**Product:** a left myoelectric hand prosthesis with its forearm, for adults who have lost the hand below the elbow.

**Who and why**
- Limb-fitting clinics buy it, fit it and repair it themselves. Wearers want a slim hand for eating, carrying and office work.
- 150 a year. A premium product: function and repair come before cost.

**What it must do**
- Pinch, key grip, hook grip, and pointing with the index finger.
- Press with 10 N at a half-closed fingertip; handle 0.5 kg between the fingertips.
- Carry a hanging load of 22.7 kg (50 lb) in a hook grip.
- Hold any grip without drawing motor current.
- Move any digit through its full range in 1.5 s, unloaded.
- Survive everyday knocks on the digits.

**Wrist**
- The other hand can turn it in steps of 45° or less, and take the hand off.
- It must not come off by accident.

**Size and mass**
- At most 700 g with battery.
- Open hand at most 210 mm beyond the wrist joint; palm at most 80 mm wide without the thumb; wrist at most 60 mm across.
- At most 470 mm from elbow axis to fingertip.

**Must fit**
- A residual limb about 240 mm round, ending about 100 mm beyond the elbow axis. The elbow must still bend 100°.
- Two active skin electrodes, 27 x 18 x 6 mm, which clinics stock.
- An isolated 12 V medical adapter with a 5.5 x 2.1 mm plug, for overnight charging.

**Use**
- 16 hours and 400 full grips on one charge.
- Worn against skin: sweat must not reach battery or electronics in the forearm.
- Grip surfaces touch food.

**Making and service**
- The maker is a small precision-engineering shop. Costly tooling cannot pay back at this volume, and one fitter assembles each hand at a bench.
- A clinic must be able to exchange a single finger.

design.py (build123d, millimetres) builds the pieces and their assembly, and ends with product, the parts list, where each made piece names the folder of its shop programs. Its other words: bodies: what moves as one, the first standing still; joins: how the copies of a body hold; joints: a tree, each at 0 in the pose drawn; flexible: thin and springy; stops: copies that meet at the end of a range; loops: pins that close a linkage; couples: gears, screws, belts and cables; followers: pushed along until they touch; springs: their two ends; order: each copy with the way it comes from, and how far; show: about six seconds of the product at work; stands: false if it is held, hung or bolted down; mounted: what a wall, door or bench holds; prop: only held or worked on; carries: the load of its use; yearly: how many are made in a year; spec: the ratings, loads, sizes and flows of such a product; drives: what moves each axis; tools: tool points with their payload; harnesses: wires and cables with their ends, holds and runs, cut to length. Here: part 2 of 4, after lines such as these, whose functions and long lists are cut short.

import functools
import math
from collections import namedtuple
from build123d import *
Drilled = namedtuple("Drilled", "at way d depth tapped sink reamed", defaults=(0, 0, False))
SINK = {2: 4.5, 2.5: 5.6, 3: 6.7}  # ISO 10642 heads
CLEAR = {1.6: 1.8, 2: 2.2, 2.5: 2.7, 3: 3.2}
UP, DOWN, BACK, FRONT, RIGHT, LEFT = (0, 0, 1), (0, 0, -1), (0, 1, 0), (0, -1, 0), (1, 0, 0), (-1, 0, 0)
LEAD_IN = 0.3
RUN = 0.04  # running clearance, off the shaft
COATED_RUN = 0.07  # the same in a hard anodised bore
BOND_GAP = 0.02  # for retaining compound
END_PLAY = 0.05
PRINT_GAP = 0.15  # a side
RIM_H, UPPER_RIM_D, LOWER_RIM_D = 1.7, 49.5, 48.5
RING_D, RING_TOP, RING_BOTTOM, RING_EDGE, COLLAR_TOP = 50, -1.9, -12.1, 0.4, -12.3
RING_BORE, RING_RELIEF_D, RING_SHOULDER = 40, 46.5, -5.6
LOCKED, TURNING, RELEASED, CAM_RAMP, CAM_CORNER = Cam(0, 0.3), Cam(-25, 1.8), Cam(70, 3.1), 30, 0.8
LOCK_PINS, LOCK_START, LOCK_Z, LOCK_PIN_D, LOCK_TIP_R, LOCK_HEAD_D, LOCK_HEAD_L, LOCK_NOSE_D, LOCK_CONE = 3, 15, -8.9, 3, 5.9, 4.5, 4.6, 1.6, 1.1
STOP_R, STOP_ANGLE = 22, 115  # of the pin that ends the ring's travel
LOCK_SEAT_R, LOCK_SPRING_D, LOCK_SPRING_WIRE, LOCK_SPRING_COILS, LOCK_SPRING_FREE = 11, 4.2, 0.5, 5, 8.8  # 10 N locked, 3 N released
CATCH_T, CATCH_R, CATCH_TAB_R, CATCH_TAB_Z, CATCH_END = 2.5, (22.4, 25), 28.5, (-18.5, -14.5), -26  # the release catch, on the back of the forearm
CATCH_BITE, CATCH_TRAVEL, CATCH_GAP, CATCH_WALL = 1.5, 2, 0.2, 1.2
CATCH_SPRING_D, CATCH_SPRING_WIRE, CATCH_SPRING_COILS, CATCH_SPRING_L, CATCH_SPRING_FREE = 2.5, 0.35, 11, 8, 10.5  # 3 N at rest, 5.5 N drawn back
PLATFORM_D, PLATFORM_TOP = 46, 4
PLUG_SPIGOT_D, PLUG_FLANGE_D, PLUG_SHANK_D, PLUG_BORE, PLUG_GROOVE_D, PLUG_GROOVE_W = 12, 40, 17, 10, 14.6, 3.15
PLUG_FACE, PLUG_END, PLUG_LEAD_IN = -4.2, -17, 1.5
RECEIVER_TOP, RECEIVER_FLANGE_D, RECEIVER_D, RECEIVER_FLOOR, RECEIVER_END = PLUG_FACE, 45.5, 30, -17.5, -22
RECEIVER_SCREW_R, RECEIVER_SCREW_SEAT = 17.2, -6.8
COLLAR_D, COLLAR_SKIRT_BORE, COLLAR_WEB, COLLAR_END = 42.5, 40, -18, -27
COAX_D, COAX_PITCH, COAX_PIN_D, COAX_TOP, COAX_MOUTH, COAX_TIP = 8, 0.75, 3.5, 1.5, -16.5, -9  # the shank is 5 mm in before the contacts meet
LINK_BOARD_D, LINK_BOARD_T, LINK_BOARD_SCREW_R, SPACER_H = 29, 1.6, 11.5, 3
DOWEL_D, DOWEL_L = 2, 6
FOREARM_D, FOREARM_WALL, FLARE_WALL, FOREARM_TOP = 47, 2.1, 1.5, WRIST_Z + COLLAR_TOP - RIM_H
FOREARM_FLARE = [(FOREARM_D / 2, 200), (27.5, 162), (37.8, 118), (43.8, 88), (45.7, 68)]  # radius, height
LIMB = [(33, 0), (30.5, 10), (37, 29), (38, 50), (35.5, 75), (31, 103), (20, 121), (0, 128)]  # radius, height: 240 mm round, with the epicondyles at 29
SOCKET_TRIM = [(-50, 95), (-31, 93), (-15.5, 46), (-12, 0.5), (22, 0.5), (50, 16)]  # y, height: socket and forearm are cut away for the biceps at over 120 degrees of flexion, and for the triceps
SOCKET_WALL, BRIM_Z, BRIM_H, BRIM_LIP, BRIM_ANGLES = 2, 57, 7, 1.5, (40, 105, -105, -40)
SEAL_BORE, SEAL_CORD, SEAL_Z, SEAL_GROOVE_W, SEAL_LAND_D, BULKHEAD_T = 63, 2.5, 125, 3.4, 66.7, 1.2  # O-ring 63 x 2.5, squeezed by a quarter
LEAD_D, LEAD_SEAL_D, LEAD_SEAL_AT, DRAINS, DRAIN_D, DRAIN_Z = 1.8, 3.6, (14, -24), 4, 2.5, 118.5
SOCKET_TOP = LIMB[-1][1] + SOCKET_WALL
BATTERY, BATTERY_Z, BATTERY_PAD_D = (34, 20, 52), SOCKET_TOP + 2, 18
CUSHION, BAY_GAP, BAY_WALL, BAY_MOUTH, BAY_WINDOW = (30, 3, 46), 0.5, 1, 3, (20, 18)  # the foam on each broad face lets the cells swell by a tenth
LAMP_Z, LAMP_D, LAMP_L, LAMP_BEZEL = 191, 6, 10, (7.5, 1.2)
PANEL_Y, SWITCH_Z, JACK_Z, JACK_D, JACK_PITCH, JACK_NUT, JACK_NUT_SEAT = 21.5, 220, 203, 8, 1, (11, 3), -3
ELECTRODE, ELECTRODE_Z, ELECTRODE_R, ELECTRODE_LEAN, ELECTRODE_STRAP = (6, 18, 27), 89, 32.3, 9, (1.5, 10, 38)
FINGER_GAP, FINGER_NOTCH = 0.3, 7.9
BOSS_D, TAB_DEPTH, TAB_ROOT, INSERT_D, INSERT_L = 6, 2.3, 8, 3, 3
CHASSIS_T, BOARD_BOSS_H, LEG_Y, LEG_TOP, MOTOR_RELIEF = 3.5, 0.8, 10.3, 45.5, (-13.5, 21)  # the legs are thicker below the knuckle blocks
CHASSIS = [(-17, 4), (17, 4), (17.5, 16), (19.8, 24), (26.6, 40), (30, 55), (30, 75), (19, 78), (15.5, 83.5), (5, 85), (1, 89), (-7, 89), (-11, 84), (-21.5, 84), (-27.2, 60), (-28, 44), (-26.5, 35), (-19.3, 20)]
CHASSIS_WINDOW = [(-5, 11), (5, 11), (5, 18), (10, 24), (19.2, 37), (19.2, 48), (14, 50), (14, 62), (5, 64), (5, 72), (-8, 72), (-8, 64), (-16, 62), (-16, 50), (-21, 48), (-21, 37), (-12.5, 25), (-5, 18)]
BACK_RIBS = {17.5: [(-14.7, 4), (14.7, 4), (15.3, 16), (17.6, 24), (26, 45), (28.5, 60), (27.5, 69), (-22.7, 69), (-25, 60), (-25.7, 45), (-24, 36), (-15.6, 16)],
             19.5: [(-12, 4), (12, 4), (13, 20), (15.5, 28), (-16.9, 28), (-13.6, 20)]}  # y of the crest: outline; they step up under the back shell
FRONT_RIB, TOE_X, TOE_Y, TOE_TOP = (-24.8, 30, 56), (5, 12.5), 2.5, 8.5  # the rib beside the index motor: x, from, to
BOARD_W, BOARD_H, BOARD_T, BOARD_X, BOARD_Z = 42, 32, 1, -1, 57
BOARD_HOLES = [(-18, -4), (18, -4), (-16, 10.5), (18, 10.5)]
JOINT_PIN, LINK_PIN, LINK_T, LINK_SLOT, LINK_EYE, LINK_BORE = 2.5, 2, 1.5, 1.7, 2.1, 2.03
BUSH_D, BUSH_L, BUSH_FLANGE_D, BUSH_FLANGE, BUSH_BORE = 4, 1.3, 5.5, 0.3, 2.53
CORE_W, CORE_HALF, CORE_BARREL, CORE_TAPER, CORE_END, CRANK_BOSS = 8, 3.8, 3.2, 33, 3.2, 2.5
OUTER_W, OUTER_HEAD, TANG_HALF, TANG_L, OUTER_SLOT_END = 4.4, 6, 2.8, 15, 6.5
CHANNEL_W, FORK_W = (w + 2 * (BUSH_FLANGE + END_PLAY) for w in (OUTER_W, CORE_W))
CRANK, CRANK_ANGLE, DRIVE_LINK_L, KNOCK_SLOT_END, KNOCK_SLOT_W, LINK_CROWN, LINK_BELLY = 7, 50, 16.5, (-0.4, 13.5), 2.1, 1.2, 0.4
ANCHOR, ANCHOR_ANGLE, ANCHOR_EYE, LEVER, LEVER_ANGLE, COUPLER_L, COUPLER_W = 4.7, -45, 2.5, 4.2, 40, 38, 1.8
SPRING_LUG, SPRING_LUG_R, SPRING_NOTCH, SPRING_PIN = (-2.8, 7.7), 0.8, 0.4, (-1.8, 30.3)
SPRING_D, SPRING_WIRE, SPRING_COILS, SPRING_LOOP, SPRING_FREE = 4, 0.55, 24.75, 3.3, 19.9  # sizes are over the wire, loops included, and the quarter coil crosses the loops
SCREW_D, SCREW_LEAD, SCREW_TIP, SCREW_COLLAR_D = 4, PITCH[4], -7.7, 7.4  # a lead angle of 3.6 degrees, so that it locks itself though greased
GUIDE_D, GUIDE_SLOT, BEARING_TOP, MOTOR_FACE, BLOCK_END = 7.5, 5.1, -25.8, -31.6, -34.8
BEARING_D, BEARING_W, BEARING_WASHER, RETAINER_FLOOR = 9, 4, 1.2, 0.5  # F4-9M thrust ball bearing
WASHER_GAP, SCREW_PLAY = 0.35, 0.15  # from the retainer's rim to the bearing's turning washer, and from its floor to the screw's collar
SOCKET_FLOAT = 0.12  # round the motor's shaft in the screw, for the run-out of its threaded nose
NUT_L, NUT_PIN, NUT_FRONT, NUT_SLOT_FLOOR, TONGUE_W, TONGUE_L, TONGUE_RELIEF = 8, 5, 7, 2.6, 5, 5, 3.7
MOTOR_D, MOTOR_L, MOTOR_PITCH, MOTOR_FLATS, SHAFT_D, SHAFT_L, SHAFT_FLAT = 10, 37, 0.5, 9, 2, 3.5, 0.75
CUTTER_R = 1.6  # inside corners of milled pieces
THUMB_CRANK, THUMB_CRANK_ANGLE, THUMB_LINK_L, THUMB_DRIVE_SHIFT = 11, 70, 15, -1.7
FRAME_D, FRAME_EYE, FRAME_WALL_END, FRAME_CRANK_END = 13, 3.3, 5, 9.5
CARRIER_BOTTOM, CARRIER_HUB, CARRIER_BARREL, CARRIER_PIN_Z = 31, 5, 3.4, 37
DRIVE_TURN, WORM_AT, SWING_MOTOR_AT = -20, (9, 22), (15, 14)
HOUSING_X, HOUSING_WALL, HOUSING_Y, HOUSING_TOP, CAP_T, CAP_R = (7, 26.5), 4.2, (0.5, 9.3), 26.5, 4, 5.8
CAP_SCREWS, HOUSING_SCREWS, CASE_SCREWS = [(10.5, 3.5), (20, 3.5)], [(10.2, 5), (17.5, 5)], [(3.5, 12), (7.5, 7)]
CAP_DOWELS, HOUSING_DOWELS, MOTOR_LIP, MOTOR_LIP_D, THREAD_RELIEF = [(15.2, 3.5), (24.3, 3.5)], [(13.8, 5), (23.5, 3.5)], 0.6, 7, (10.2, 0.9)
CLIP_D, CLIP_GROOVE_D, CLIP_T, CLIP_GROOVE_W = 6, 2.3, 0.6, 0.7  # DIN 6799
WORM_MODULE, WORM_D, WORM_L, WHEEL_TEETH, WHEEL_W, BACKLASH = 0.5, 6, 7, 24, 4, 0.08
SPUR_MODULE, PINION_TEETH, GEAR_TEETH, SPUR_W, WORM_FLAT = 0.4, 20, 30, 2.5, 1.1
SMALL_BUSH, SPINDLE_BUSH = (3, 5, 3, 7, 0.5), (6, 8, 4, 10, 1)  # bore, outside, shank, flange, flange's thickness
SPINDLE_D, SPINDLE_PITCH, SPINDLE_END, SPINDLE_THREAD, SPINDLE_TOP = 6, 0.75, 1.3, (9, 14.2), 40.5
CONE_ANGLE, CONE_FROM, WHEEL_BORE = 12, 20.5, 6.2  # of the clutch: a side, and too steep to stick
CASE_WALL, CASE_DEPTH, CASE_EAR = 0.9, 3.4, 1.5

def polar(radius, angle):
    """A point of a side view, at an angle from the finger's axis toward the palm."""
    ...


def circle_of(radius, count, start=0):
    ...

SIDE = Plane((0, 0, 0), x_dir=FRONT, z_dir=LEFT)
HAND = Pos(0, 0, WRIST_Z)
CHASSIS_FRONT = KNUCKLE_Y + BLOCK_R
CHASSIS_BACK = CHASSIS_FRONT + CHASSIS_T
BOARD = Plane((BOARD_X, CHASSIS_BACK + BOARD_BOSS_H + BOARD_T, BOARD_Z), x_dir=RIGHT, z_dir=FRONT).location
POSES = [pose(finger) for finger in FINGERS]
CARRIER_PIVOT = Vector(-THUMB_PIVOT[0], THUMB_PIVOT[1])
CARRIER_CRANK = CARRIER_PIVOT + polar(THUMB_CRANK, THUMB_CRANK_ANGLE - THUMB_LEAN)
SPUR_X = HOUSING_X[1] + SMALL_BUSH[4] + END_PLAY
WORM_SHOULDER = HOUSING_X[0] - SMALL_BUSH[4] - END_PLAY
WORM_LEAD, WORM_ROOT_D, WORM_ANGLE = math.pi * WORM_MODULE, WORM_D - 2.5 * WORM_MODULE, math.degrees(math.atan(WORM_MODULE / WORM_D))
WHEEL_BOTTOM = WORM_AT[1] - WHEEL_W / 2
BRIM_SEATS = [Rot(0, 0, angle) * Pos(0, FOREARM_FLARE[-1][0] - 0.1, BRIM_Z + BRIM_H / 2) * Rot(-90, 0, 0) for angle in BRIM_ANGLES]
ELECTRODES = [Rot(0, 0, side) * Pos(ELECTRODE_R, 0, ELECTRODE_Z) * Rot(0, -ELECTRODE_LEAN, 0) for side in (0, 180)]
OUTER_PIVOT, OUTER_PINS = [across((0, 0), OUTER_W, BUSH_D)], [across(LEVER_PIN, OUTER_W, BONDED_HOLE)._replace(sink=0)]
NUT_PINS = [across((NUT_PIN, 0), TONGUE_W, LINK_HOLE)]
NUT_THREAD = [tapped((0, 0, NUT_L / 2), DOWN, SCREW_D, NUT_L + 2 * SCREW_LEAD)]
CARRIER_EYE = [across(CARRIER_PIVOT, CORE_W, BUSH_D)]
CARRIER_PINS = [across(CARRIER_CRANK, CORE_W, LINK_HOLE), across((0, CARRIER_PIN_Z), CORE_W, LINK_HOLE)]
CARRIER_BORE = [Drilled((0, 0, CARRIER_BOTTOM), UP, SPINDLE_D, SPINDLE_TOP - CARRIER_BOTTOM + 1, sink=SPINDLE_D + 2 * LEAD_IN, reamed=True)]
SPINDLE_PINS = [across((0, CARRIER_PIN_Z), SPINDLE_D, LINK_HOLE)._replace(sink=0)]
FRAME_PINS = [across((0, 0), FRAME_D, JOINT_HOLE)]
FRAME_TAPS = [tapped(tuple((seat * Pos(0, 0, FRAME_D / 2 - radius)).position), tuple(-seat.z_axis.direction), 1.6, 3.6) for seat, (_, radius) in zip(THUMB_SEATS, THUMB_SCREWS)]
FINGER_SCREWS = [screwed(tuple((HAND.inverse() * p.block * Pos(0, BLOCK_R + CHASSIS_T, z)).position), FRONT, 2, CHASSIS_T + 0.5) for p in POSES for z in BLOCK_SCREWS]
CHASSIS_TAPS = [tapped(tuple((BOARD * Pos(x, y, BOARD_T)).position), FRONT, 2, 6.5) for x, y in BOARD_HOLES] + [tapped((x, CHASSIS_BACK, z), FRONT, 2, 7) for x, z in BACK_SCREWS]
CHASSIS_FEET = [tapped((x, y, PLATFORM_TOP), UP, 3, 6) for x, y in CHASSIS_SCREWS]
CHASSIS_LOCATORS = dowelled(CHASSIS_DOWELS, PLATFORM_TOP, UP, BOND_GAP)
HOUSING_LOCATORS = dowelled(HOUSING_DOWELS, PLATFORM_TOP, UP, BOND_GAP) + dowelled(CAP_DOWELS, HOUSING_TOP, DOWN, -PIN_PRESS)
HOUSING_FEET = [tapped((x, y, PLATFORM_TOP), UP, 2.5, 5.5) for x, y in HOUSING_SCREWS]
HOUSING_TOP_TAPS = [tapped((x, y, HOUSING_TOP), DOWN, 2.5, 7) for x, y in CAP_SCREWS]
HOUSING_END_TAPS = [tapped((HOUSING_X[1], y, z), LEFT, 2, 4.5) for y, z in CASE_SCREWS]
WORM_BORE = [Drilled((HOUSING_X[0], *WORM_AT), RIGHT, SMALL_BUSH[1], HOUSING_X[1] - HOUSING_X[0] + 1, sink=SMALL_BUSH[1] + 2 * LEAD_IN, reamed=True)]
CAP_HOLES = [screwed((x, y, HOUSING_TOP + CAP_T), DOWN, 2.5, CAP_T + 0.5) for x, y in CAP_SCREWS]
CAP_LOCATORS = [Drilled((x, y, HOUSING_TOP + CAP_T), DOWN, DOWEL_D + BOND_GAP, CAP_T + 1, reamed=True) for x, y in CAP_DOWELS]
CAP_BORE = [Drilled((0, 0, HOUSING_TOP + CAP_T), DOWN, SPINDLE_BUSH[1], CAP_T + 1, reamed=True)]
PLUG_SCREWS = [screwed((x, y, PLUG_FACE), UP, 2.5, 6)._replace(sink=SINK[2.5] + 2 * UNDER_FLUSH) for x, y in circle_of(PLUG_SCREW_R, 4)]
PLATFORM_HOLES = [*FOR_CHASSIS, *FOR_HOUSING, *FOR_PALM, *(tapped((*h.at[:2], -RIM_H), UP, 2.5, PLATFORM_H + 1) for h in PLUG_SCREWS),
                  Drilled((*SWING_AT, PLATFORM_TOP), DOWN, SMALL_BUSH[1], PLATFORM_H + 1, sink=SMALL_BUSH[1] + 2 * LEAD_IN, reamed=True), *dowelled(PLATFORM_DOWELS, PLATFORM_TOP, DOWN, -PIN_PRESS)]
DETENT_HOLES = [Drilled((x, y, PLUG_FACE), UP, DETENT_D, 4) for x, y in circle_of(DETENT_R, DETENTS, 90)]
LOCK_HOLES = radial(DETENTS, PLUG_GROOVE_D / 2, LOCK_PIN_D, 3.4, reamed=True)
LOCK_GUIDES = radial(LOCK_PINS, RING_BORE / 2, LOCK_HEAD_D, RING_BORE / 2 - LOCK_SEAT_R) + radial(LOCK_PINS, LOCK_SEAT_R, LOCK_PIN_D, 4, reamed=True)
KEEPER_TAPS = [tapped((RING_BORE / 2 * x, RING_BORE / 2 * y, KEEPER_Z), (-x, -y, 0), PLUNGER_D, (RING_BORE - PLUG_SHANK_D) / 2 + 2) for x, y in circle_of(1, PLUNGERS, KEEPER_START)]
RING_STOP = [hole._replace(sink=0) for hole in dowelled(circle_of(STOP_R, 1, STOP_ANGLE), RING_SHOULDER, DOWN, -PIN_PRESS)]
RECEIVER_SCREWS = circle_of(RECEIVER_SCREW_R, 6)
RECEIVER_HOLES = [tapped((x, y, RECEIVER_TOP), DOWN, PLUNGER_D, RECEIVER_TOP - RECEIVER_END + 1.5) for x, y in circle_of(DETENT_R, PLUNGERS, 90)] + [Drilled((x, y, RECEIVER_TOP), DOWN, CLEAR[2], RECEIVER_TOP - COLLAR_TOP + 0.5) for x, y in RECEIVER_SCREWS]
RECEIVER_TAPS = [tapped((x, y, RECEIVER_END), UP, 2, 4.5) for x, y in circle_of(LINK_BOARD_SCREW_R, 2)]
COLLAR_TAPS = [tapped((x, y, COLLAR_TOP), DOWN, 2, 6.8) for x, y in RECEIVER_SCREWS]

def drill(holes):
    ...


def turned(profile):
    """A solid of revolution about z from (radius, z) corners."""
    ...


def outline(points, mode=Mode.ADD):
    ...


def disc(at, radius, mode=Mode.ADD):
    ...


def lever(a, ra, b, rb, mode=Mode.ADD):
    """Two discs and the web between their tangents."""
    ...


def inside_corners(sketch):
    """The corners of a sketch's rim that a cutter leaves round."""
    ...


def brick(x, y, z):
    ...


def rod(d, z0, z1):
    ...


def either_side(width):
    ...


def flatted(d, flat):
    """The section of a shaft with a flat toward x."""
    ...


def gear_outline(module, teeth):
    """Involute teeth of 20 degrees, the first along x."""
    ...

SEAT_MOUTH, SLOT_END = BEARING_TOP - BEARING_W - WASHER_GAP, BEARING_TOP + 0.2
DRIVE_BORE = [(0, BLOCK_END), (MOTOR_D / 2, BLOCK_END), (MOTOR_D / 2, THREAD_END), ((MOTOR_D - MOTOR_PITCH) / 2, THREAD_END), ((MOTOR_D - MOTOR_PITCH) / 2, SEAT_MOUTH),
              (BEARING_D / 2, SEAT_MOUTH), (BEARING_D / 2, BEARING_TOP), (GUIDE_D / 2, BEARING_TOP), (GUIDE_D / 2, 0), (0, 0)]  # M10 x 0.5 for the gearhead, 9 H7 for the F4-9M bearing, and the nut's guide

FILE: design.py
def make_outer_core():
    with BuildPart() as core:
        with BuildSketch(SIDE) as side:
            Circle(OUTER_HEAD)
            RectangleRounded(2 * TANG_HALF, TANG_L, 1, align=(Align.CENTER, Align.MIN))
            fillet(inside_corners(side.sketch_local), CUTTER_R)
        extrude(amount=OUTER_W / 2, both=True)
        add(brick(either_side(LINK_SLOT), (-10, 10), (-10, OUTER_SLOT_END)), mode=Mode.SUBTRACT)
        drill(OUTER_PIVOT + OUTER_PINS)
    return core.part


def make_coupling_link():
    with BuildPart() as link:
        with BuildSketch(SIDE) as side:
            Rectangle(COUPLER_W, COUPLER_L, align=(Align.CENTER, Align.MIN))
            Circle(ANCHOR_EYE)
            disc((0, COUPLER_L), LINK_EYE)
            fillet(inside_corners(side.sketch_local), 1)
            lever(Vector(SPRING_LUG) + (-0.2, 0), SPRING_LUG_R, (0, SPRING_LUG[1]), SPRING_LUG_R)
            Circle(BUSH_BORE / 2, mode=Mode.SUBTRACT)
            disc((0, COUPLER_L), LINK_BORE / 2, Mode.SUBTRACT)
            disc(Vector(SPRING_LUG) + (0, SPRING_NOTCH - SPRING_LUG_R - 0.6), 0.6, Mode.SUBTRACT)  # notch for the spring's hook
        extrude(amount=LINK_T / 2, both=True)
    return link.part


def make_drive_link():
    head = Vector(0, DRIVE_LINK_L)
    with BuildPart() as link:
        with BuildSketch(SIDE):
            lever((LINK_BELLY, LINK_BELLY - LINK_CROWN), LINK_EYE + LINK_BELLY, KNOCK_SLOT_END, LINK_EYE)
            lever(KNOCK_SLOT_END, LINK_EYE, head + (head - Vector(KNOCK_SLOT_END)).normalized() * LINK_CROWN, LINK_EYE)
            Circle(LINK_BORE / 2, mode=Mode.SUBTRACT)
            # A knock folds the finger by about 27 degrees along this slot, whose lean swings the link's head away from the coupling link.
            # To open against a drag, or to point, the nut runs on by the slot's length: the slot's lower end then pushes the finger onto its stop and holds it there.
            lever(KNOCK_SLOT_END, KNOCK_SLOT_W / 2, (0, DRIVE_LINK_L - (KNOCK_SLOT_W - LINK_BORE) / 2), KNOCK_SLOT_W / 2, Mode.SUBTRACT)
        extrude(amount=LINK_T / 2, both=True)
    return link.part


def make_thumb_link():
    with BuildPart() as link:
        with BuildSketch(SIDE):
            lever((0, 0), LINK_EYE, (0, THUMB_LINK_L), LINK_EYE)
            with Locations((0, 0), (0, THUMB_LINK_L)):
                Circle(LINK_BORE / 2, mode=Mode.SUBTRACT)
        extrude(amount=LINK_T / 2, both=True)
    return link.part


def sleeve(outside, bore, length):
    with BuildPart() as tube:
        with BuildSketch():
            Circle(outside / 2)
            Circle(bore / 2, mode=Mode.SUBTRACT)
        extrude(amount=length)
    return tube.part


def extension_spring(length):
    """Coils between two crossed, reduced loops: one round the link's lug, one round the hook pin."""
    loop_r, neck = SPRING_LOOP / 2, SPRING_LOOP - SPRING_WIRE / 2
    with BuildPart() as spring:
        add(Pos(0, 0, neck) * sleeve(SPRING_D, SPRING_D - 2 * SPRING_WIRE, length - 2 * neck))
        for plane, centre, inward in ((Plane.XZ, loop_r, 1), (Plane.YZ, length - loop_r, -1)):
            with BuildSketch(plane):
                disc((0, centre), loop_r)
                outline([(-loop_r, centre), (loop_r, centre), (loop_r + 0.2, centre + inward * loop_r), (-loop_r - 0.2, centre + inward * loop_r)])
                disc((0, centre), loop_r - SPRING_WIRE, Mode.SUBTRACT)
            extrude(amount=SPRING_WIRE / 2, both=True)
    return spring.part


def make_opening_spring():
    """Wound with 3 N of initial tension, it pulls 4.5 to 10.7 N; the loops then bend to 1100 MPa, 45 % of the wire's strength."""
    return extension_spring(POSES[1].spring_l)


def make_index_spring():
    return extension_spring(POSES[0].spring_l)


def flanged_bush(bore, outside, shank, flange_d, flange):
    with BuildPart() as bush:
        with BuildSketch(Plane.XZ):
            outline([(bore / 2, flange), (flange_d / 2, flange), (flange_d / 2, 0), (outside / 2, 0), (outside / 2, 0.2 - shank), (outside / 2 - 0.2, -shank), (bore / 2, -shank)])
        revolve(axis=Axis.Z)
    return bush.part


def make_pivot_bush():
    return flanged_bush(BUSH_BORE, BUSH_D - BOND_GAP, BUSH_L, BUSH_FLANGE_D, BUSH_FLANGE)


SCREW_SHOULDER, SCREW_END = BEARING_TOP - BEARING_W, MOTOR_FACE + RETAINER_FLOOR + SCREW_PLAY
SCREW_SOCKET = SHAFT_L - 0.4
SCREW_R = (SCREW_D - BOND_GAP) / 2
SCREW_RIM = [(SCREW_R - 0.55, SCREW_TIP), (SCREW_R, SCREW_TIP - 0.55), (SCREW_R, SCREW_SHOULDER), (SCREW_COLLAR_D / 2, SCREW_SHOULDER), (SCREW_COLLAR_D / 2, SCREW_END)]


def make_lead_screw():
    with BuildPart() as screw:
        with BuildSketch(Plane.XZ):
            outline([(0, SCREW_TIP), *SCREW_RIM, (0, SCREW_END)])
        revolve(axis=Axis.Z)
        drill([Drilled((0, 0, SCREW_END), UP, 2 * SHAFT_FLAT, SCREW_SOCKET + 1, sink=SHAFT_D + 2 * LEAD_IN)])
        extrude(Pos(0, 0, SCREW_END) * flatted(SHAFT_D + SOCKET_FLOAT, SHAFT_FLAT + SOCKET_FLOAT / 4), amount=SCREW_SOCKET, mode=Mode.SUBTRACT)
    return screw.part


def make_drive_nut():
    """A piston in its guide, which takes the tilt that the link's pull gives it off the screw."""
    with BuildPart() as nut:
        with BuildSketch():
            add(flatted(GUIDE_D - COATED_RUN, GUIDE_D / 2 - 0.4), rotation=90)  # the flat clears the block's screws
        extrude(amount=NUT_L / 2, both=True)
        with BuildSketch():
            Rectangle(TONGUE_W, NUT_FRONT, align=(Align.CENTER, Align.MAX))
        extrude(amount=TONGUE_L / 2, both=True)
        with BuildSketch():
            with Locations((-TONGUE_RELIEF, -TONGUE_RELIEF), (TONGUE_RELIEF, -TONGUE_RELIEF)):
                Circle(CUTTER_R)
        extrude(amount=NUT_L / 2, both=True, mode=Mode.SUBTRACT)
        add(brick(either_side(LINK_SLOT), (-10, -NUT_SLOT_FLOOR), (-5, 5)), mode=Mode.SUBTRACT)
        drill(NUT_PINS + NUT_THREAD)
    return nut.part


RETAINER_D, RETAINER_L = BEARING_D + 0.4, SEAT_MOUTH - MOTOR_FACE


def make_bearing_retainer():
    """A bronze cup that the gearhead clamps on the seat's mouth, clear of the bearing: its wall centres the screw's collar, and its floor takes the screw's push."""
    with BuildPart() as retainer:
        add(sleeve(RETAINER_D, SCREW_D, RETAINER_L))
        add(rod(GUIDE_D, RETAINER_FLOOR, RETAINER_L), mode=Mode.SUBTRACT)
    return retainer.part


# ---------------------------------------------------------------- thumb mechanism
def frame_cheeks(play=0.0):
    """The side view of the thumb frame's fork."""
    with BuildPart() as cheeks:
        with BuildSketch(SIDE):
            lever((0, 0), FRAME_EYE + play, (0, 40), 16 + play)
        extrude(amount=FRAME_D, both=True)
    return cheeks.part


def make_thumb_frame():
    with BuildPart() as frame:
        add(rod(FRAME_D, -FRAME_EYE - 1, THUMB_DRIVE_SHIFT - BLOCK_END))
        chamfer(frame.edges().sort_by(Axis.Z)[-1], LEAD_IN)
        add(frame_cheeks(), mode=Mode.INTERSECT)
        for back, end, width in ((0, THUMB_DRIVE_SHIFT - SLOT_END, GUIDE_SLOT), (0, FRAME_CRANK_END, FORK_W), (FRAME_D, FRAME_WALL_END, FORK_W)):  # slot for the nut's tongue, room for the carrier, and the fork
            with BuildSketch(Plane.XZ.offset(-back)):
                with Locations((0, end)):
                    RectangleRounded(width, 40, CUTTER_R, align=(Align.CENTER, Align.MAX))
            extrude(amount=2 * FRAME_D, mode=Mode.SUBTRACT)
        add(turned([(r, THUMB_DRIVE_SHIFT - z) for r, z in DRIVE_BORE]), mode=Mode.SUBTRACT)
        drill(FRAME_PINS + FRAME_TAPS)
    return frame.part


CARRIER_SLOT_Z = CARRIER_CRANK.Y - LINK_EYE - 0.6


def make_thumb_carrier():
    with BuildPart() as carrier:
        with BuildSketch(SIDE) as side:
            top = CARRIER_CRANK.Y + CRANK_BOSS
            outline([(-CARRIER_HUB, CARRIER_BOTTOM), (CARRIER_HUB, CARRIER_BOTTOM), (CARRIER_HUB, top - 2), (CARRIER_HUB - 2, top), (-2, top), CARRIER_PIVOT + polar(CARRIER_BARREL - 0.4, -30), CARRIER_PIVOT + polar(CARRIER_BARREL - 0.4, 200), (-CARRIER_HUB, CARRIER_PIN_Z)])
            disc(CARRIER_PIVOT, CARRIER_BARREL)
            fillet(inside_corners(side.sketch_local), CUTTER_R)
        extrude(amount=CORE_W / 2, both=True)
        add(brick(either_side(LINK_SLOT), (-10, 20), (CARRIER_SLOT_Z, 60)), mode=Mode.SUBTRACT)
        drill(CARRIER_BORE + CARRIER_EYE + CARRIER_PINS)
    return carrier.part


def make_swing_housing():
    with BuildPart() as housing:
        with BuildSketch(Plane.YZ.offset(HOUSING_X[0])) as beam:
            outline([(HOUSING_Y[0], PLATFORM_TOP), (HOUSING_Y[1], PLATFORM_TOP), (HOUSING_Y[1], 16.5), (13, 20.2), (13, HOUSING_TOP), (HOUSING_Y[0], HOUSING_TOP)])
            fillet(inside_corners(beam.sketch_local), 5.5)
        extrude(amount=HOUSING_X[1] - HOUSING_X[0])
        with BuildSketch(Plane.YZ.offset(HOUSING_X[1])):  # the motor's wall
            outline([(HOUSING_Y[0], PLATFORM_TOP), (17, PLATFORM_TOP), (21.3, 10), (21.3, 17), (13, HOUSING_TOP), (HOUSING_Y[0], HOUSING_TOP)])
            disc(SWING_MOTOR_AT, MOTOR_LIP_D / 2, Mode.SUBTRACT)
        extrude(amount=-HOUSING_WALL)
        with BuildSketch(Plane.YZ.offset(HOUSING_X[1] - MOTOR_LIP)):  # M10 x 0.5; the gearhead is tightened on the lip
            disc(SWING_MOTOR_AT, MOTOR_D / 2)
        extrude(amount=MOTOR_LIP - HOUSING_WALL, mode=Mode.SUBTRACT)
        with BuildSketch(Plane.YZ.offset(HOUSING_X[1] - MOTOR_LIP)):
            disc(SWING_MOTOR_AT, THREAD_RELIEF[0] / 2)
        extrude(amount=-THREAD_RELIEF[1], mode=Mode.SUBTRACT)
        drill(WORM_BORE + HOUSING_LOCATORS + HOUSING_FEET + HOUSING_TOP_TAPS + HOUSING_END_TAPS)
    return housing.part


def make_swing_cap():
    with BuildPart() as cap:
        with BuildSketch(Plane.XY.offset(HOUSING_TOP)) as plan:
            lever((0, 0), CAP_R, CAP_SCREWS[0], 4.2)
            lever(CAP_SCREWS[0], 4.2, (HOUSING_X[1] - 3.8, CAP_SCREWS[1][1]), 3.8)
            fillet(inside_corners(plan.sketch_local), 3.5)
        extrude(amount=CAP_T)
        drill(CAP_BORE + CAP_HOLES + CAP_LOCATORS)
    return cap.part


def cone_r(z):
    return SPINDLE_D / 2 + (z - CONE_FROM) * math.tan(math.radians(CONE_ANGLE))


SPINDLE_FOOT, SPINDLE_SHOULDER = PLATFORM_TOP + SMALL_BUSH[4] + END_PLAY, HOUSING_TOP - SPINDLE_BUSH[4] - END_PLAY
JOURNAL_R, SPINDLE_R, SPINDLE_WAIST_R = (SMALL_BUSH[0] - RUN) / 2, (SPINDLE_D - RUN) / 2, 1.95
SPINDLE_LOWER = [(JOURNAL_R - LEAD_IN, SPINDLE_END), (JOURNAL_R, SPINDLE_END + LEAD_IN), (JOURNAL_R, SPINDLE_FOOT), (SPINDLE_WAIST_R, SPINDLE_FOOT), (SPINDLE_WAIST_R, SPINDLE_THREAD[0] - 0.5),
                 (SPINDLE_D / 2, SPINDLE_THREAD[0]), (SPINDLE_D / 2, CONE_FROM), (cone_r(SPINDLE_SHOULDER), SPINDLE_SHOULDER)]
SPINDLE_UPPER = [(SPINDLE_R - LEAD_IN, SPINDLE_TOP), (SPINDLE_R, SPINDLE_TOP - LEAD_IN), (SPINDLE_R, SPINDLE_SHOULDER)]


def make_swing_spindle():
    """Its thread lies near the foot, where the thumb bends it least: a pinch of 30 N is 95 MPa there, and 130 MPa at the upper journal."""
    with BuildPart() as spindle:
        with BuildSketch(Plane.XZ):
            outline([(0, SPINDLE_END), *SPINDLE_LOWER, *SPINDLE_UPPER[::-1], (0, SPINDLE_TOP)])
        revolve(axis=Axis.Z)
        drill(SPINDLE_PINS)
    return spindle.part


WORM_TIP_R, WORM_NECK_R = WORM_D / 2 + WORM_MODULE, WORM_ROOT_D / 2 - 0.1
WORM_GAP = WORM_LEAD / 2 + BACKLASH / 2 - 2.5 * WORM_MODULE * math.tan(math.radians(20))  # the groove's width at its root
CLIP_X = SPUR_X + SPUR_W
WORM_END = CLIP_X + CLIP_T + 1
WORM_BLANK = [(JOURNAL_R - LEAD_IN, WORM_END), (JOURNAL_R, WORM_END - LEAD_IN), (JOURNAL_R, WORM_SHOULDER), (WORM_NECK_R, WORM_SHOULDER), (WORM_NECK_R, WORM_L / 2), (WORM_TIP_R, WORM_L / 2), (WORM_TIP_R, -WORM_L / 2)]


def make_worm():
    root, beyond = WORM_ROOT_D / 2, WORM_TIP_R + 0.1
    mouth = WORM_GAP / 2 + (beyond - root) * math.tan(math.radians(20))
    with BuildPart() as groove:
        with BuildLine():
            Helix(WORM_LEAD, WORM_LEAD, WORM_D / 2)
        with BuildSketch(Plane.XZ):
            outline([(root, -WORM_GAP / 2), (beyond, -mouth), (beyond, mouth), (root, WORM_GAP / 2)])
        sweep(is_frenet=True)
    with BuildPart() as worm:
        add(turned([(0, WORM_END), *WORM_BLANK, (0, -WORM_L / 2)]), rotation=(0, 0, 40))
        for turn in range(-3, 3):
            add(Pos(0, 0, turn * WORM_LEAD) * groove.part, mode=Mode.SUBTRACT)
        add(brick((WORM_FLAT, 3), (-3, 3), (SPUR_X, 40)), mode=Mode.SUBTRACT)
        add(Pos(0, 0, CLIP_X + CLIP_T - CLIP_GROOVE_W) * sleeve(CLIP_D, CLIP_GROOVE_D, CLIP_GROOVE_W), mode=Mode.SUBTRACT)
    return worm.part


WHEEL_CONE = [(cone_r(WHEEL_BOTTOM + z), z) for z in (WHEEL_W, CONE_FROM - WHEEL_BOTTOM)]


def make_worm_wheel():
    """Its bore is the cup of a cone clutch that runs in grease. The nuts set it, greased, to slip at 0.7 N m: that takes 430 N at a friction of 0.08, and leaves 0.44 N m at 0.05."""
    twist = math.degrees(WHEEL_W * math.tan(math.radians(WORM_ANGLE)) / (WORM_MODULE * WHEEL_TEETH / 2))
    with BuildPart() as wheel:
        add(Solid.extrude_linear_with_rotation(Rot(0, 0, -twist / 2) * gear_outline(WORM_MODULE, WHEEL_TEETH), (0, 0, 0), (0, 0, WHEEL_W), twist))
        Hole(WHEEL_BORE / 2)
        add(turned([(0, WHEEL_W), *WHEEL_CONE, (0, 0)]), mode=Mode.SUBTRACT)
    return wheel.part


def spur_gear(teeth, bore, flat):
    with BuildPart() as gear:
        extrude(gear_outline(SPUR_MODULE, teeth), amount=SPUR_W, dir=UP)
        extrude(flatted(bore + RUN, flat + RUN / 2), amount=SPUR_W, mode=Mode.SUBTRACT)
    return gear.part


def make_swing_pinion():
    return spur_gear(PINION_TEETH, SHAFT_D, SHAFT_FLAT)


def make_swing_gear():
    return spur_gear(GEAR_TEETH, 2 * JOURNAL_R, WORM_FLAT)


def make_gear_case():
    gear_r, pinion_r = (SPUR_MODULE * (teeth / 2 + 1) + 0.4 for teeth in (GEAR_TEETH, PINION_TEETH))
    face = Plane.YZ.offset(HOUSING_X[1])
    with BuildPart() as case:
        with BuildSketch(face):
            lever(WORM_AT, gear_r + CASE_WALL, SWING_MOTOR_AT, pinion_r + CASE_WALL)
        extrude(amount=CASE_DEPTH + CASE_WALL)
        chamfer(case.faces().sort_by(Axis.X)[-1].edges(), 0.6)
        with BuildSketch(face):
            lever(CASE_SCREWS[0], 2.5, CASE_SCREWS[1], 2.5)
            outline([CASE_SCREWS[0], CASE_SCREWS[1], (SWING_MOTOR_AT[0], 9), WORM_AT, (CASE_SCREWS[0][0], 19)])
            with Locations(*CASE_SCREWS):
                Circle(CLEAR[2] / 2, mode=Mode.SUBTRACT)
        extrude(amount=CASE_EAR)
        for wall, mode in ((CASE_WALL, Mode.ADD), (0, Mode.SUBTRACT)):  # a blister over the worm's clip
            add(face.location * Pos(*WORM_AT) * turned([(0, 1), (CLIP_D / 2 + 0.4 + wall, 1), (CLIP_D / 2 + 0.4 + wall, CASE_DEPTH + 0.6 + wall / 2), (JOURNAL_R + wall / 2, WORM_END - HOUSING_X[1] + 0.3 + wall), (0, WORM_END - HOUSING_X[1] + 0.3 + wall)]), mode=mode)
        with BuildSketch(face):
            lever(WORM_AT, gear_r, SWING_MOTOR_AT, pinion_r)
        extrude(amount=CASE_DEPTH, mode=Mode.SUBTRACT)
    return case.part


# ---------------------------------------------------------------- chassis, wrist and forearm
def make_chassis():
    """A ribbed frame on a foot 17 mm deep, for the 8.4 N m of a hook grip."""
    with BuildPart() as chassis:
        with BuildSketch(Plane.XZ.offset(-CHASSIS_BACK)) as plate:
            outline(CHASSIS)
            fillet([v for v in plate.vertices() if v.Y > PLATFORM_TOP + 1], 3.2)
        extrude(amount=CHASSIS_BACK - TOE_Y)
        for y, kept in ((LEG_Y, []), (CHASSIS_FRONT, [(MOTOR_RELIEF[0], 0), (40, 0), (40, LEG_TOP), (0, LEG_TOP), (0, FRONT_RIB[2]), (-40, FRONT_RIB[2]), (-40, MOTOR_RELIEF[1]), MOTOR_RELIEF])):
            with BuildSketch(Plane.XZ.offset(-y)) as step:  # down to the legs, then to the fingers' seat and the swing motor's relief
                Rectangle(70, 200)
                if kept:
                    outline(kept, Mode.SUBTRACT)
                    fillet(step.vertices().sort_by_distance((*MOTOR_RELIEF, 0))[0], 3.2)
                else:
                    outline([(-40, FRONT_RIB[1]), FRONT_RIB[:2], FRONT_RIB[::2], (-40, FRONT_RIB[2])], Mode.SUBTRACT)
                    for side in (-1, 1):
                        outline([(side * TOE_X[0], 0), (side * TOE_X[1], 0), (side * TOE_X[1], TOE_TOP), (side * TOE_X[0], TOE_TOP)], Mode.SUBTRACT)
            extrude(amount=y, mode=Mode.SUBTRACT)
        for crest, corners in BACK_RIBS.items():
            with BuildSketch(Plane.XZ.offset(-crest)):
                outline(corners)
                with Locations((BOARD_X, BOARD_Z - BOARD_H / 2 - 2)):  # room for the board, and for the back shell's boss
                    RectangleRounded(BOARD_W + 0.8, 60, 2.2, align=(Align.CENTER, Align.MIN), mode=Mode.SUBTRACT)
                Rectangle(BOSS_D + 1.2, 30, mode=Mode.SUBTRACT)
                outline([(0, 58), (40, 58), (40, 80), (0, 80)], Mode.SUBTRACT)  # and for the little finger's screws
            extrude(amount=crest - CHASSIS_BACK)
        with BuildSketch(Plane.XZ.offset(-max(BACK_RIBS))) as window:
            outline(CHASSIS_WINDOW)
            fillet(window.vertices(), 2.2)
        extrude(amount=max(BACK_RIBS), mode=Mode.SUBTRACT)
        with BuildSketch(Plane(BOARD).offset(BOARD_T)):
            for x, y in BOARD_HOLES[:3]:  # bosses for the board; three run into the ribs
                lever((x, y), 2.2, (math.copysign(BOARD_W / 2 + 0.6, x), y), 2.2)
            disc(BOARD_HOLES[3], 2.2)
        extrude(amount=BOARD_BOSS_H)
        drill(FINGER_SCREWS + CHASSIS_TAPS + CHASSIS_FEET + CHASSIS_LOCATORS)
    return chassis.part


PLATFORM_RIM = [(PLATFORM_D / 2 - 0.5, PLATFORM_TOP), (PLATFORM_D / 2, PLATFORM_TOP - 0.5), (PLATFORM_D / 2, 0), (UPPER_RIM_D / 2, 0), (UPPER_RIM_D / 2, -RIM_H)]


def make_wrist_platform():
    """Its flange is the upper bright rim."""
    with BuildPart() as platform:
        with BuildSketch(Plane.XZ):
            outline([(PLUG_SPIGOT_D / 2, PLATFORM_TOP), *PLATFORM_RIM, (PLUG_SPIGOT_D / 2, -RIM_H)])
        revolve(axis=Axis.Z)
        drill(PLATFORM_HOLES)
    return platform.part


PLUG_R, SPIGOT_R = (PLUG_SHANK_D - COATED_RUN) / 2, (PLUG_SPIGOT_D - RUN) / 2
PLUG_RIM = [(PLUG_R - PLUG_LEAD_IN, PLUG_END), (PLUG_R, PLUG_END + PLUG_LEAD_IN), (PLUG_R, PLUG_FACE), (PLUG_FLANGE_D / 2 - LEAD_IN, PLUG_FACE), (PLUG_FLANGE_D / 2, PLUG_FACE + LEAD_IN), (PLUG_FLANGE_D / 2, -RIM_H)]
PLUG_SPIGOT = [(SPIGOT_R - 0.5, COAX_TOP), (SPIGOT_R, COAX_TOP - 0.5), (SPIGOT_R, -RIM_H)]
PLUG_PILOT = [(PLUG_BORE / 2 + LEAD_IN, PLUG_END), (PLUG_BORE / 2, PLUG_END + LEAD_IN), (PLUG_BORE / 2, -RIM_H)]

def make_wrist_plug():
    """The lock pins keep the hand on by its groove, and stop it turning by the holes in the groove's floor. Its bore centres the coaxial socket."""
    with BuildPart() as plug:
        with BuildSketch(Plane.XZ):
            outline([*PLUG_RIM, *PLUG_SPIGOT[::-1], (COAX_D / 2, COAX_TOP), (COAX_D / 2, -RIM_H), *PLUG_PILOT[::-1]])
            with Locations((PLUG_GROOVE_D / 2, LOCK_Z)):
                Rectangle(3, PLUG_GROOVE_W, align=(Align.MIN, Align.CENTER), mode=Mode.SUBTRACT)
        revolve(axis=Axis.Z)
        drill(PLUG_SCREWS + DETENT_HOLES + LOCK_HOLES)
    return plug.part


LOCK_PIN_R, LOCK_HEAD_R, LOCK_NOSE = (LOCK_PIN_D - END_PLAY) / 2, LOCK_HEAD_D / 2 - END_PLAY, RING_BORE / 2 + LOCKED.lift
LOCK_PIN_RIM = [(LOCK_PIN_R - LEAD_IN, LOCK_TIP_R), (LOCK_PIN_R, LOCK_TIP_R + LEAD_IN), (LOCK_PIN_R, LOCK_NOSE - LOCK_HEAD_L), (LOCK_HEAD_R, LOCK_NOSE - LOCK_HEAD_L),
                (LOCK_HEAD_R, LOCK_NOSE - LOCK_CONE), (LOCK_NOSE_D / 2, LOCK_NOSE)]
LOCK_SPRING_L = round(LOCK_NOSE - LOCK_HEAD_L - LOCK_SEAT_R, 2)
CATCH_SLOT, CATCH_NOTCH_R, CATCH_FLOOR = CATCH_T + 2 * CATCH_GAP, CATCH_R[0] - CAM_CORNER, CATCH_END - CATCH_SPRING_L


def make_lock_pin():
    """Drawn along z from the wrist's axis outward."""
    with BuildPart() as pin:
        with BuildSketch(Plane.XZ):
            outline([(0, LOCK_TIP_R), *LOCK_PIN_RIM, (0, LOCK_NOSE)])
        revolve(axis=Axis.Z)
    return pin.part


def make_lock_spring():
    return sleeve(LOCK_SPRING_D, LOCK_SPRING_D - 2 * LOCK_SPRING_WIRE, LOCK_SPRING_L)


def cam_pocket(cam):
    """A pocket in the ring's bore, along x. A ramp leads toward the locked place; on the other side it ends in a wall."""
    floor, flat, inside = RING_BORE / 2 + cam.lift, LOCK_NOSE_D / 2 + 0.2, RING_BORE / 2 - 0.5
    ramp = [(floor, flat), *(circle_of(r, 1, math.degrees(flat / floor + math.log(floor / r) / math.tan(math.radians(CAM_RAMP))))[0] for r in ((floor + inside) / 2, inside))]
    wall = [(floor, LOCK_HEAD_R + FINGER_GAP), (inside, LOCK_HEAD_R + FINGER_GAP)]
    sides = wall if cam.turn < 0 else ramp, [(u, -v) for u, v in (wall if cam.turn > 0 else ramp)]
    with BuildSketch() as pocket:
        with BuildLine():
            for side, end in zip(sides, (0, -1)):
                (ThreePointArc if len(side) == 3 else Line)(*side)
                Line(sides[0][end], sides[1][end])
        make_face()
        fillet(pocket.vertices().group_by(Axis.X)[-1], CAM_CORNER)
    return pocket.sketch


def make_knurled_ring():
    """A diamond-knurled cam ring, captive on the forearm and clear of the hand. From its click at locked, a short turn one way lets the wrist click round with the hand still latched. The release catch bars the other way; once it is drawn back, a long turn frees the hand to be pulled off."""
    pockets = [Rot(0, 0, LOCK_START + 360 * k / LOCK_PINS - cam.turn) * cam_pocket(cam) for k in range(LOCK_PINS) for cam in (LOCKED, TURNING, RELEASED)]
    with BuildPart() as ring:
        add(rod(RING_D, RING_BOTTOM, RING_TOP))
        chamfer(ring.edges().filter_by(GeomType.CIRCLE), RING_EDGE)
        add(rod(RING_RELIEF_D, RING_SHOULDER, RING_TOP), mode=Mode.SUBTRACT)
        with BuildSketch():
            Circle(RING_BORE / 2)
            add(pockets)
        extrude(amount=-RING_BOTTOM, dir=DOWN, mode=Mode.SUBTRACT)
        with BuildSketch(Plane.XY.offset(RING_BOTTOM)) as gate:  # the catch stands in this notch from locked to turning
            wall = [Vector(CATCH_T / 2 + CATCH_GAP, y) for y in (RING_BORE / 2, RING_D)]
            outline([*wall, *(Vector(-v.X, v.Y).rotate(Axis.Z, -TURNING.turn) for v in wall[::-1])])
            Circle(CATCH_NOTCH_R, mode=Mode.SUBTRACT)
            fillet(gate.vertices().sort_by(Axis.Y)[:2], CAM_CORNER)
        extrude(amount=CATCH_BITE, mode=Mode.SUBTRACT)
        drill(RING_STOP)
    return ring.part


def make_release_catch():
    """It slides in the forearm's wall, captive under the ring; a thumb draws its tab toward the elbow."""
    (inner, outer), nose = CATCH_R, RING_BOTTOM + CATCH_BITE
    with BuildPart() as catch:
        with BuildSketch(Plane.YZ) as side:
            outline([(inner, CATCH_END), (outer, CATCH_END), (outer, CATCH_TAB_Z[0]), *((CATCH_TAB_R, z) for z in CATCH_TAB_Z), (outer, CATCH_TAB_Z[1]), (outer, nose), (inner, nose)])
            fillet(side.vertices().group_by(Axis.X)[-1], 1.2)
        extrude(amount=CATCH_T / 2, both=True)
    return catch.part


def make_catch_spring():
    return sleeve(CATCH_SPRING_D, CATCH_SPRING_D - 2 * CATCH_SPRING_WIRE, CATCH_SPRING_L)


RECEIVER_R, RING_JOURNAL_R, COUNTERBORE_D = (RECEIVER_D - COATED_RUN) / 2, RING_BORE / 2 - END_PLAY, 4.2
RECEIVER_RIM = [(RECEIVER_R - 0.5, RECEIVER_END), (RECEIVER_R, RECEIVER_END + 0.5), (RECEIVER_R, COLLAR_TOP), (RING_JOURNAL_R - 0.5, COLLAR_TOP), (RING_JOURNAL_R, COLLAR_TOP + 0.5),
                (RING_JOURNAL_R, RING_SHOULDER + END_PLAY), (RECEIVER_FLANGE_D / 2, RING_SHOULDER + END_PLAY), (RECEIVER_FLANGE_D / 2, RECEIVER_TOP)]
RECEIVER_BORE = [(PLUG_SHANK_D / 2 + 0.7, RECEIVER_TOP), (PLUG_SHANK_D / 2, RECEIVER_TOP - 0.7), (PLUG_SHANK_D / 2, RECEIVER_FLOOR)]


def make_wrist_receiver():
    with BuildPart() as receiver:
        with BuildSketch(Plane.XZ):
            outline([(COAX_D / 2, RECEIVER_END), *RECEIVER_RIM, *RECEIVER_BORE, (COAX_D / 2, RECEIVER_FLOOR)])
        revolve(axis=Axis.Z)
        drill(RECEIVER_HOLES + RECEIVER_TAPS + LOCK_GUIDES + KEEPER_TAPS)
        with BuildSketch(Plane.XY.offset(RECEIVER_SCREW_SEAT)):
            with Locations(*RECEIVER_SCREWS):
                Circle(COUNTERBORE_D / 2)
        extrude(amount=5, mode=Mode.SUBTRACT)
        short = math.degrees((CUTTER_R - DOWEL_D / 2) / STOP_R)
        with BuildSketch():  # notch for the ring's stop pin
            SlotArc(Edge.make_circle(STOP_R, start_angle=STOP_ANGLE + TURNING.turn + short, end_angle=STOP_ANGLE + RELEASED.turn - short), 2 * CUTTER_R)
        extrude(amount=-RING_SHOULDER, dir=DOWN, mode=Mode.SUBTRACT)
    return receiver.part


COLLAR_RIM = [(COLLAR_D / 2 - 0.5, COLLAR_END), (COLLAR_D / 2, COLLAR_END + 0.5), (COLLAR_D / 2, COLLAR_TOP - RIM_H), (LOWER_RIM_D / 2, COLLAR_TOP - RIM_H), (LOWER_RIM_D / 2, COLLAR_TOP)]
COLLAR_BORE = [(COLLAR_SKIRT_BORE / 2, COLLAR_END), (COLLAR_SKIRT_BORE / 2, COLLAR_WEB), (RECEIVER_D / 2, COLLAR_WEB), (RECEIVER_D / 2, COLLAR_TOP - 0.5)]


def make_forearm_collar():
    """Its flange is the lower bright rim."""
    with BuildPart() as collar:
        with BuildSketch(Plane.XZ):
            outline([*COLLAR_RIM, (RECEIVER_D / 2 + 0.5, COLLAR_TOP), *COLLAR_BORE[::-1]])
        revolve(axis=Axis.Z)
        with BuildSketch(Plane.XY.offset(COLLAR_TOP)):  # guides the release catch, and takes the ring's push on it
            with Locations((0, CATCH_NOTCH_R)):
                RectangleRounded(CATCH_SLOT, 10, CAM_CORNER, align=(Align.CENTER, Align.MIN))
        extrude(amount=-2 * RIM_H, mode=Mode.SUBTRACT)
        drill(COLLAR_TAPS)
    return collar.part


def forearm_body(wall):
    """The outside, or the room within it; the wall is thinner along the flare than at the brim."""
    flare = [(r - wall + (FOREARM_WALL - FLARE_WALL if wall and z > FOREARM_FLARE[-1][1] else 0), z) for r, z in FOREARM_FLARE]
    with BuildPart() as body:
        with BuildSketch(Plane.XZ):
            with BuildLine():
                Spline(*flare, tangents=[(0, -1), (0, -1)])
                Polyline(flare[-1], (flare[-1][0], BRIM_Z), (0, BRIM_Z), (0, FOREARM_TOP), (flare[0][0], FOREARM_TOP), flare[0])
            make_face()
        revolve(axis=Axis.Z)
    return body.part


JACK_HOLE, LAMP_HOLE = (Pos(0, PANEL_Y, z) * Rot(-90, 0, 0) for z in (JACK_Z, LAMP_Z))
SWITCH_HOLE = Pos(0, PANEL_Y, SWITCH_Z) * Rot(-90, 0, 90)
BATTERY_TOP, BAY_Z = BATTERY_Z + BATTERY[2], BATTERY_Z + BATTERY[2] - CUSHION[2] - 1
BULKHEAD = [SEAL_Z + side for side in either_side(SEAL_GROOVE_W + 2 * BULKHEAD_T)]
LEAD_SEALS = [Rot(0, 0, side) * Pos(*LEAD_SEAL_AT, SEAL_Z) for side in (0, 180)]


def socket_trim():
    with BuildSketch() as trim:
        outline([*SOCKET_TRIM, (50, -5), (-50, -5)])
        fillet([v for v in trim.vertices() if abs(v.X) < 40], 12)
    return trim.sketch


def below_brim(more=0.0):
    """All that lies beyond the forearm's open end, which is level at the back and follows the socket's trim in front."""
    with BuildPart() as beyond:
        with BuildSketch(Plane.YZ) as side:
            add(socket_trim())
            Rectangle(100, 2 * BRIM_Z)
            fillet(inside_corners(side.sketch_local), 8)
            if more:
                offset(amount=more)
        extrude(amount=50, both=True)
    return beyond.part


def battery_bay(wall):
    """The battery's flat-walled sleeve with its flared mouth, or with no wall the room in it."""
    with BuildPart() as bay:
        with BuildSketch(Plane.XY.offset(BAY_Z)) as plan:
            RectangleRounded(BATTERY[0] + 2 * (BAY_GAP + wall), BATTERY[1] + 2 * (CUSHION[1] + wall), 2 + wall)
        extrude(amount=BATTERY_TOP + 2 * wall - BAY_Z)
        extrude(plan.sketch, amount=-BAY_MOUTH, taper=-25)
    return bay.part


def make_forearm():
    land = SEAL_LAND_D / 2
    with BuildPart() as room:
        add(forearm_body(FOREARM_WALL))
        add(HAND * turned([(FOREARM_D / 2, CATCH_FLOOR - 5), (COLLAR_D / 2 + PRINT_GAP, CATCH_FLOOR - 1), (COLLAR_D / 2 + PRINT_GAP, 0), (FOREARM_D / 2, 0)]), mode=Mode.SUBTRACT)  # the collar's seat
        add(battery_bay(BAY_WALL), mode=Mode.SUBTRACT)
        for side in (-1, 1):  # webs from the sleeve's corners to the wall
            add(Rot(0, 0, side * 36) * brick((-40, 40), either_side(BAY_WALL), (BAY_Z + 1, BATTERY_TOP)), mode=Mode.SUBTRACT)
        add(turned([(land + 4, BULKHEAD[0] - 4), (land + 1, BULKHEAD[0] - 2), (land, BULKHEAD[0]), (land, BULKHEAD[1] + 4), (land + 4, BULKHEAD[1] + 4)]), mode=Mode.SUBTRACT)  # the O-ring's land, with its lead-in
        add(brick((-20, 20), (PANEL_Y - 2, 40), (LAMP_Z - 8, SWITCH_Z + 14)), mode=Mode.SUBTRACT)
        add(JACK_HOLE * rod(16, -6, 0), mode=Mode.SUBTRACT)
    with BuildPart() as forearm:
        add(forearm_body(0))
        with BuildSketch(Plane(HAND * Plane.YZ.location)):  # boss for the release catch
            crest = CATCH_R[1] + CATCH_GAP + CATCH_WALL
            outline([(CATCH_R[0], COLLAR_TOP - RIM_H), (crest, COLLAR_TOP - RIM_H), (crest, CATCH_FLOOR - 0.5), (CATCH_R[0], CATCH_FLOOR - 2.5)])
        extrude(amount=CATCH_SLOT / 2 + 2 * CATCH_WALL, both=True)
        fillet(forearm.edges(Select.LAST).filter_by(Axis.Z).group_by(Axis.Y)[-1], 2)
        add([room.part, below_brim(), battery_bay(0)], mode=Mode.SUBTRACT)
        with BuildSketch(Plane.XY.offset(BATTERY_TOP)):  # way of the battery's leads
            RectangleRounded(*BAY_WINDOW, 3)
        extrude(amount=2 * BAY_WALL, mode=Mode.SUBTRACT)
        for outer, floor in ((CATCH_R[1] + CATCH_GAP, CATCH_FLOOR), (CATCH_TAB_R, CATCH_TAB_Z[0] - CATCH_TRAVEL)):  # the catch's guide, and the slot for its tab
            add(HAND * brick(either_side(CATCH_SLOT), (CATCH_R[0] - CATCH_GAP, outer), (floor, 0)), mode=Mode.SUBTRACT)
        with BuildSketch(Plane.YZ):  # flat for switch, charging socket and lamp
            outline([(PANEL_Y, LAMP_Z - 5), (PANEL_Y, SWITCH_Z + 11.5), (PANEL_Y + 4, SWITCH_Z + 13.5), (PANEL_Y + 4, LAMP_Z - 8)])
        extrude(amount=20, both=True, mode=Mode.SUBTRACT)
        add(SWITCH_HOLE * brick(either_side(19.2), either_side(12.9), (-7, 5)), mode=Mode.SUBTRACT)
        add([JACK_HOLE * rod(JACK_D + 0.3, -7, 1), LAMP_HOLE * rod(LAMP_D + 0.2, -3, 1)], mode=Mode.SUBTRACT)
        with BuildSketch(Plane(JACK_HOLE).offset(JACK_NUT_SEAT)):
            RegularPolygon(JACK_NUT[0] / 2 + PRINT_GAP, 6, major_radius=False)
        extrude(amount=-5, mode=Mode.SUBTRACT)
        for x, y in circle_of(1, DRAINS, 45):  # sweat and wash water drain in front of the bulkhead
            add(Plane((0, 0, DRAIN_Z), z_dir=(x, y, 0)) * rod(DRAIN_D, land, land + 10), mode=Mode.SUBTRACT)
        for seat in BRIM_SEATS:
            add(seat * turned([(0, 1), (SINK[2] / 2, 1), (SINK[2] / 2, 0), (CLEAR[2] / 2, (CLEAR[2] - SINK[2]) / 2), (CLEAR[2] / 2, -3), (0, -3)]), mode=Mode.SUBTRACT)
    return forearm.part


def limb_body(wall):
    profile = [(r + wall, z) for r, z in LIMB[:-2]] + [(LIMB[-2][0] + 0.7 * wall, LIMB[-2][1] + 0.7 * wall), (0, LIMB[-1][1] + 0.9 * wall)]
    with BuildPart() as body:
        with BuildSketch(Plane.YZ):
            with BuildLine():
                Spline(*profile, tangents=[(-0.6, 0.8), (-1, 0)], tangent_scalars=(1, 1))
                Polyline(profile[-1], (0, 0), profile[0])
            make_face()
        revolve(axis=Axis.Z)
    return body.part


def make_limb_socket():
    """A supracondylar socket: its two wings spring over the elbow's epicondyles and hang the arm on them. Each is printed to a scan of its wearer; this one is round"""
    with BuildPart() as socket:
        add(limb_body(SOCKET_WALL))
        bosses = [seat * brick(either_side(BRIM_H), either_side(BRIM_H), (-9, 0)) for seat in BRIM_SEATS]
        add((below_brim(BRIM_LIP) + bosses - below_brim()) & forearm_body(FOREARM_WALL + PRINT_GAP))  # a lip closes the gap to the forearm
        add(rod(BATTERY_PAD_D + 1, SOCKET_TOP - 3, SOCKET_TOP))
        # A bulkhead seals battery and boards off from the electrodes' windows, and steadies the forearm, so that its screws take no bending.
        add(rod(SEAL_BORE, BULKHEAD[0], BULKHEAD[0] + BULKHEAD_T))
        add(Pos(0, 0, BULKHEAD[0]) * sleeve(SEAL_LAND_D - 2 * PRINT_GAP, SEAL_BORE - 2 * BULKHEAD_T, BULKHEAD[1] - BULKHEAD[0]))
        add(Pos(0, 0, BULKHEAD[0] + BULKHEAD_T) * sleeve(SEAL_LAND_D, SEAL_BORE, SEAL_GROOVE_W), mode=Mode.SUBTRACT)
        for d, mode in ((LEAD_SEAL_D + 3, Mode.ADD), (LEAD_SEAL_D, Mode.SUBTRACT)):
            add([place * rod(d, *either_side(BULKHEAD[1] - BULKHEAD[0])) for place in LEAD_SEALS], mode=mode)
        add([place * brick((0, ELECTRODE[0]), *map(either_side, ELECTRODE_STRAP[1:])) for place in ELECTRODES])  # ledges for the electrodes' straps
        add(limb_body(0), mode=Mode.SUBTRACT)
        with BuildSketch(*(Plane(place * Plane.YZ.location) for place in ELECTRODES)):
            RectangleRounded(ELECTRODE[1] + 2 * FINGER_GAP, ELECTRODE[2] + 2 * FINGER_GAP, 3 + FINGER_GAP)
        extrude(amount=10, both=True, mode=Mode.SUBTRACT)
        extrude(Plane.YZ * socket_trim(), amount=50, both=True, mode=Mode.SUBTRACT)
        add([seat * rod(INSERT_D, -5.8, 0) for seat in BRIM_SEATS], mode=Mode.SUBTRACT)
    return socket.part


def make_hand_board():
    with BuildPart() as board:
        with BuildSketch():
            RectangleRounded(BOARD_W, BOARD_H, 1)
            with Locations(*BOARD_HOLES):
                Circle(CLEAR[2] / 2, mode=Mode.SUBTRACT)
        extrude(amount=BOARD_T)
    return board.part


def make_connector_board():
    with BuildPart() as board:
        with BuildSketch():
            Circle(LINK_BOARD_D / 2)
            with PolarLocations(LINK_BOARD_SCREW_R, 2):
                Circle(CLEAR[2] / 2, mode=Mode.SUBTRACT)
        extrude(amount=LINK_BOARD_T)
    return board.part


# ---------------------------------------------------------------- bought parts
def key_socket(top, across_flats, depth):
    with BuildSketch(Plane.XY.offset(top)) as hexagon:
        RegularPolygon(across_flats / 2, 6, major_radius=False)
    extrude(hexagon.sketch, amount=-depth, mode=Mode.SUBTRACT)


def countersunk_screw(d, length):
    with BuildPart() as screw:
        add(turned([(0, 0), (1.12 * d, 0), (d / 2, -0.62 * d), (d / 2, 0.1 * d - length), (0.4 * d, -length), (0, -length)]))
        key_socket(0, {2: 1.3, 2.5: 1.5, 3: 2}[d], 0.44 * d)
    return screw.part


def cap_screw(d, length):
    head = {1.6: 3, 2: 3.8}[d] / 2
    with BuildPart() as screw:
        add(turned([(0, d), (head - 0.08 * d, d), (head, 0.9 * d), (head, 0), (d / 2, 0), (d / 2, 0.12 * d - length), (0.38 * d, -length), (0, -length)]))
        key_socket(d, 1.5, 0.55 * d)
    return screw.part


def dowel(d, length):
    with BuildPart() as pin:
        add(rod(d, 0, length))
        chamfer(pin.edges().filter_by(GeomType.CIRCLE), d / 10)
    return pin.part


def make_gearmotor():
    with BuildPart() as motor:
        r = MOTOR_D / 2
        with BuildSketch(Plane.XZ):  # gearhead, motor and encoder cap
            outline([(SHAFT_D / 2 + 0.02, 0), (r - LEAD_IN, 0), (r, -LEAD_IN), (r, -12.8), (r - 0.2, -13), (r, -13.2), (r, 3.2 - MOTOR_L), (r - 0.2, 3 - MOTOR_L), (r - 0.2, 0.5 - MOTOR_L),
                     (r - 0.7, -MOTOR_L), (0, -MOTOR_L), (0, -4.05), (SHAFT_D / 2 + 0.02, -4.05)])
        revolve(axis=Axis.Z)
        add([Rot(0, 0, side) * brick((MOTOR_FLATS / 2, r), (-r, r), (-9, -5)) for side in (0, 180)], mode=Mode.SUBTRACT)  # spanner flats
    return motor.part


def make_motor_shaft():
    with BuildPart() as shaft:
        add(rod(SHAFT_D, -4, 0.2))
        extrude(flatted(SHAFT_D, SHAFT_FLAT), amount=SHAFT_L)
        chamfer(shaft.faces().sort_by(Axis.Z)[-1].edges(), 0.2)
    return shaft.part


def thin_nut(d, across_flats, height):
    flat = across_flats / 2
    with BuildPart() as nut:
        with BuildSketch():
            RegularPolygon(flat, 6, major_radius=False)
        extrude(amount=height)
        add(turned([(d / 2, 0), (flat - 0.1, 0), (flat + 1, 0.6), (flat + 1, height - 0.6), (flat - 0.1, height), (d / 2, height)]), mode=Mode.INTERSECT)
    return nut.part
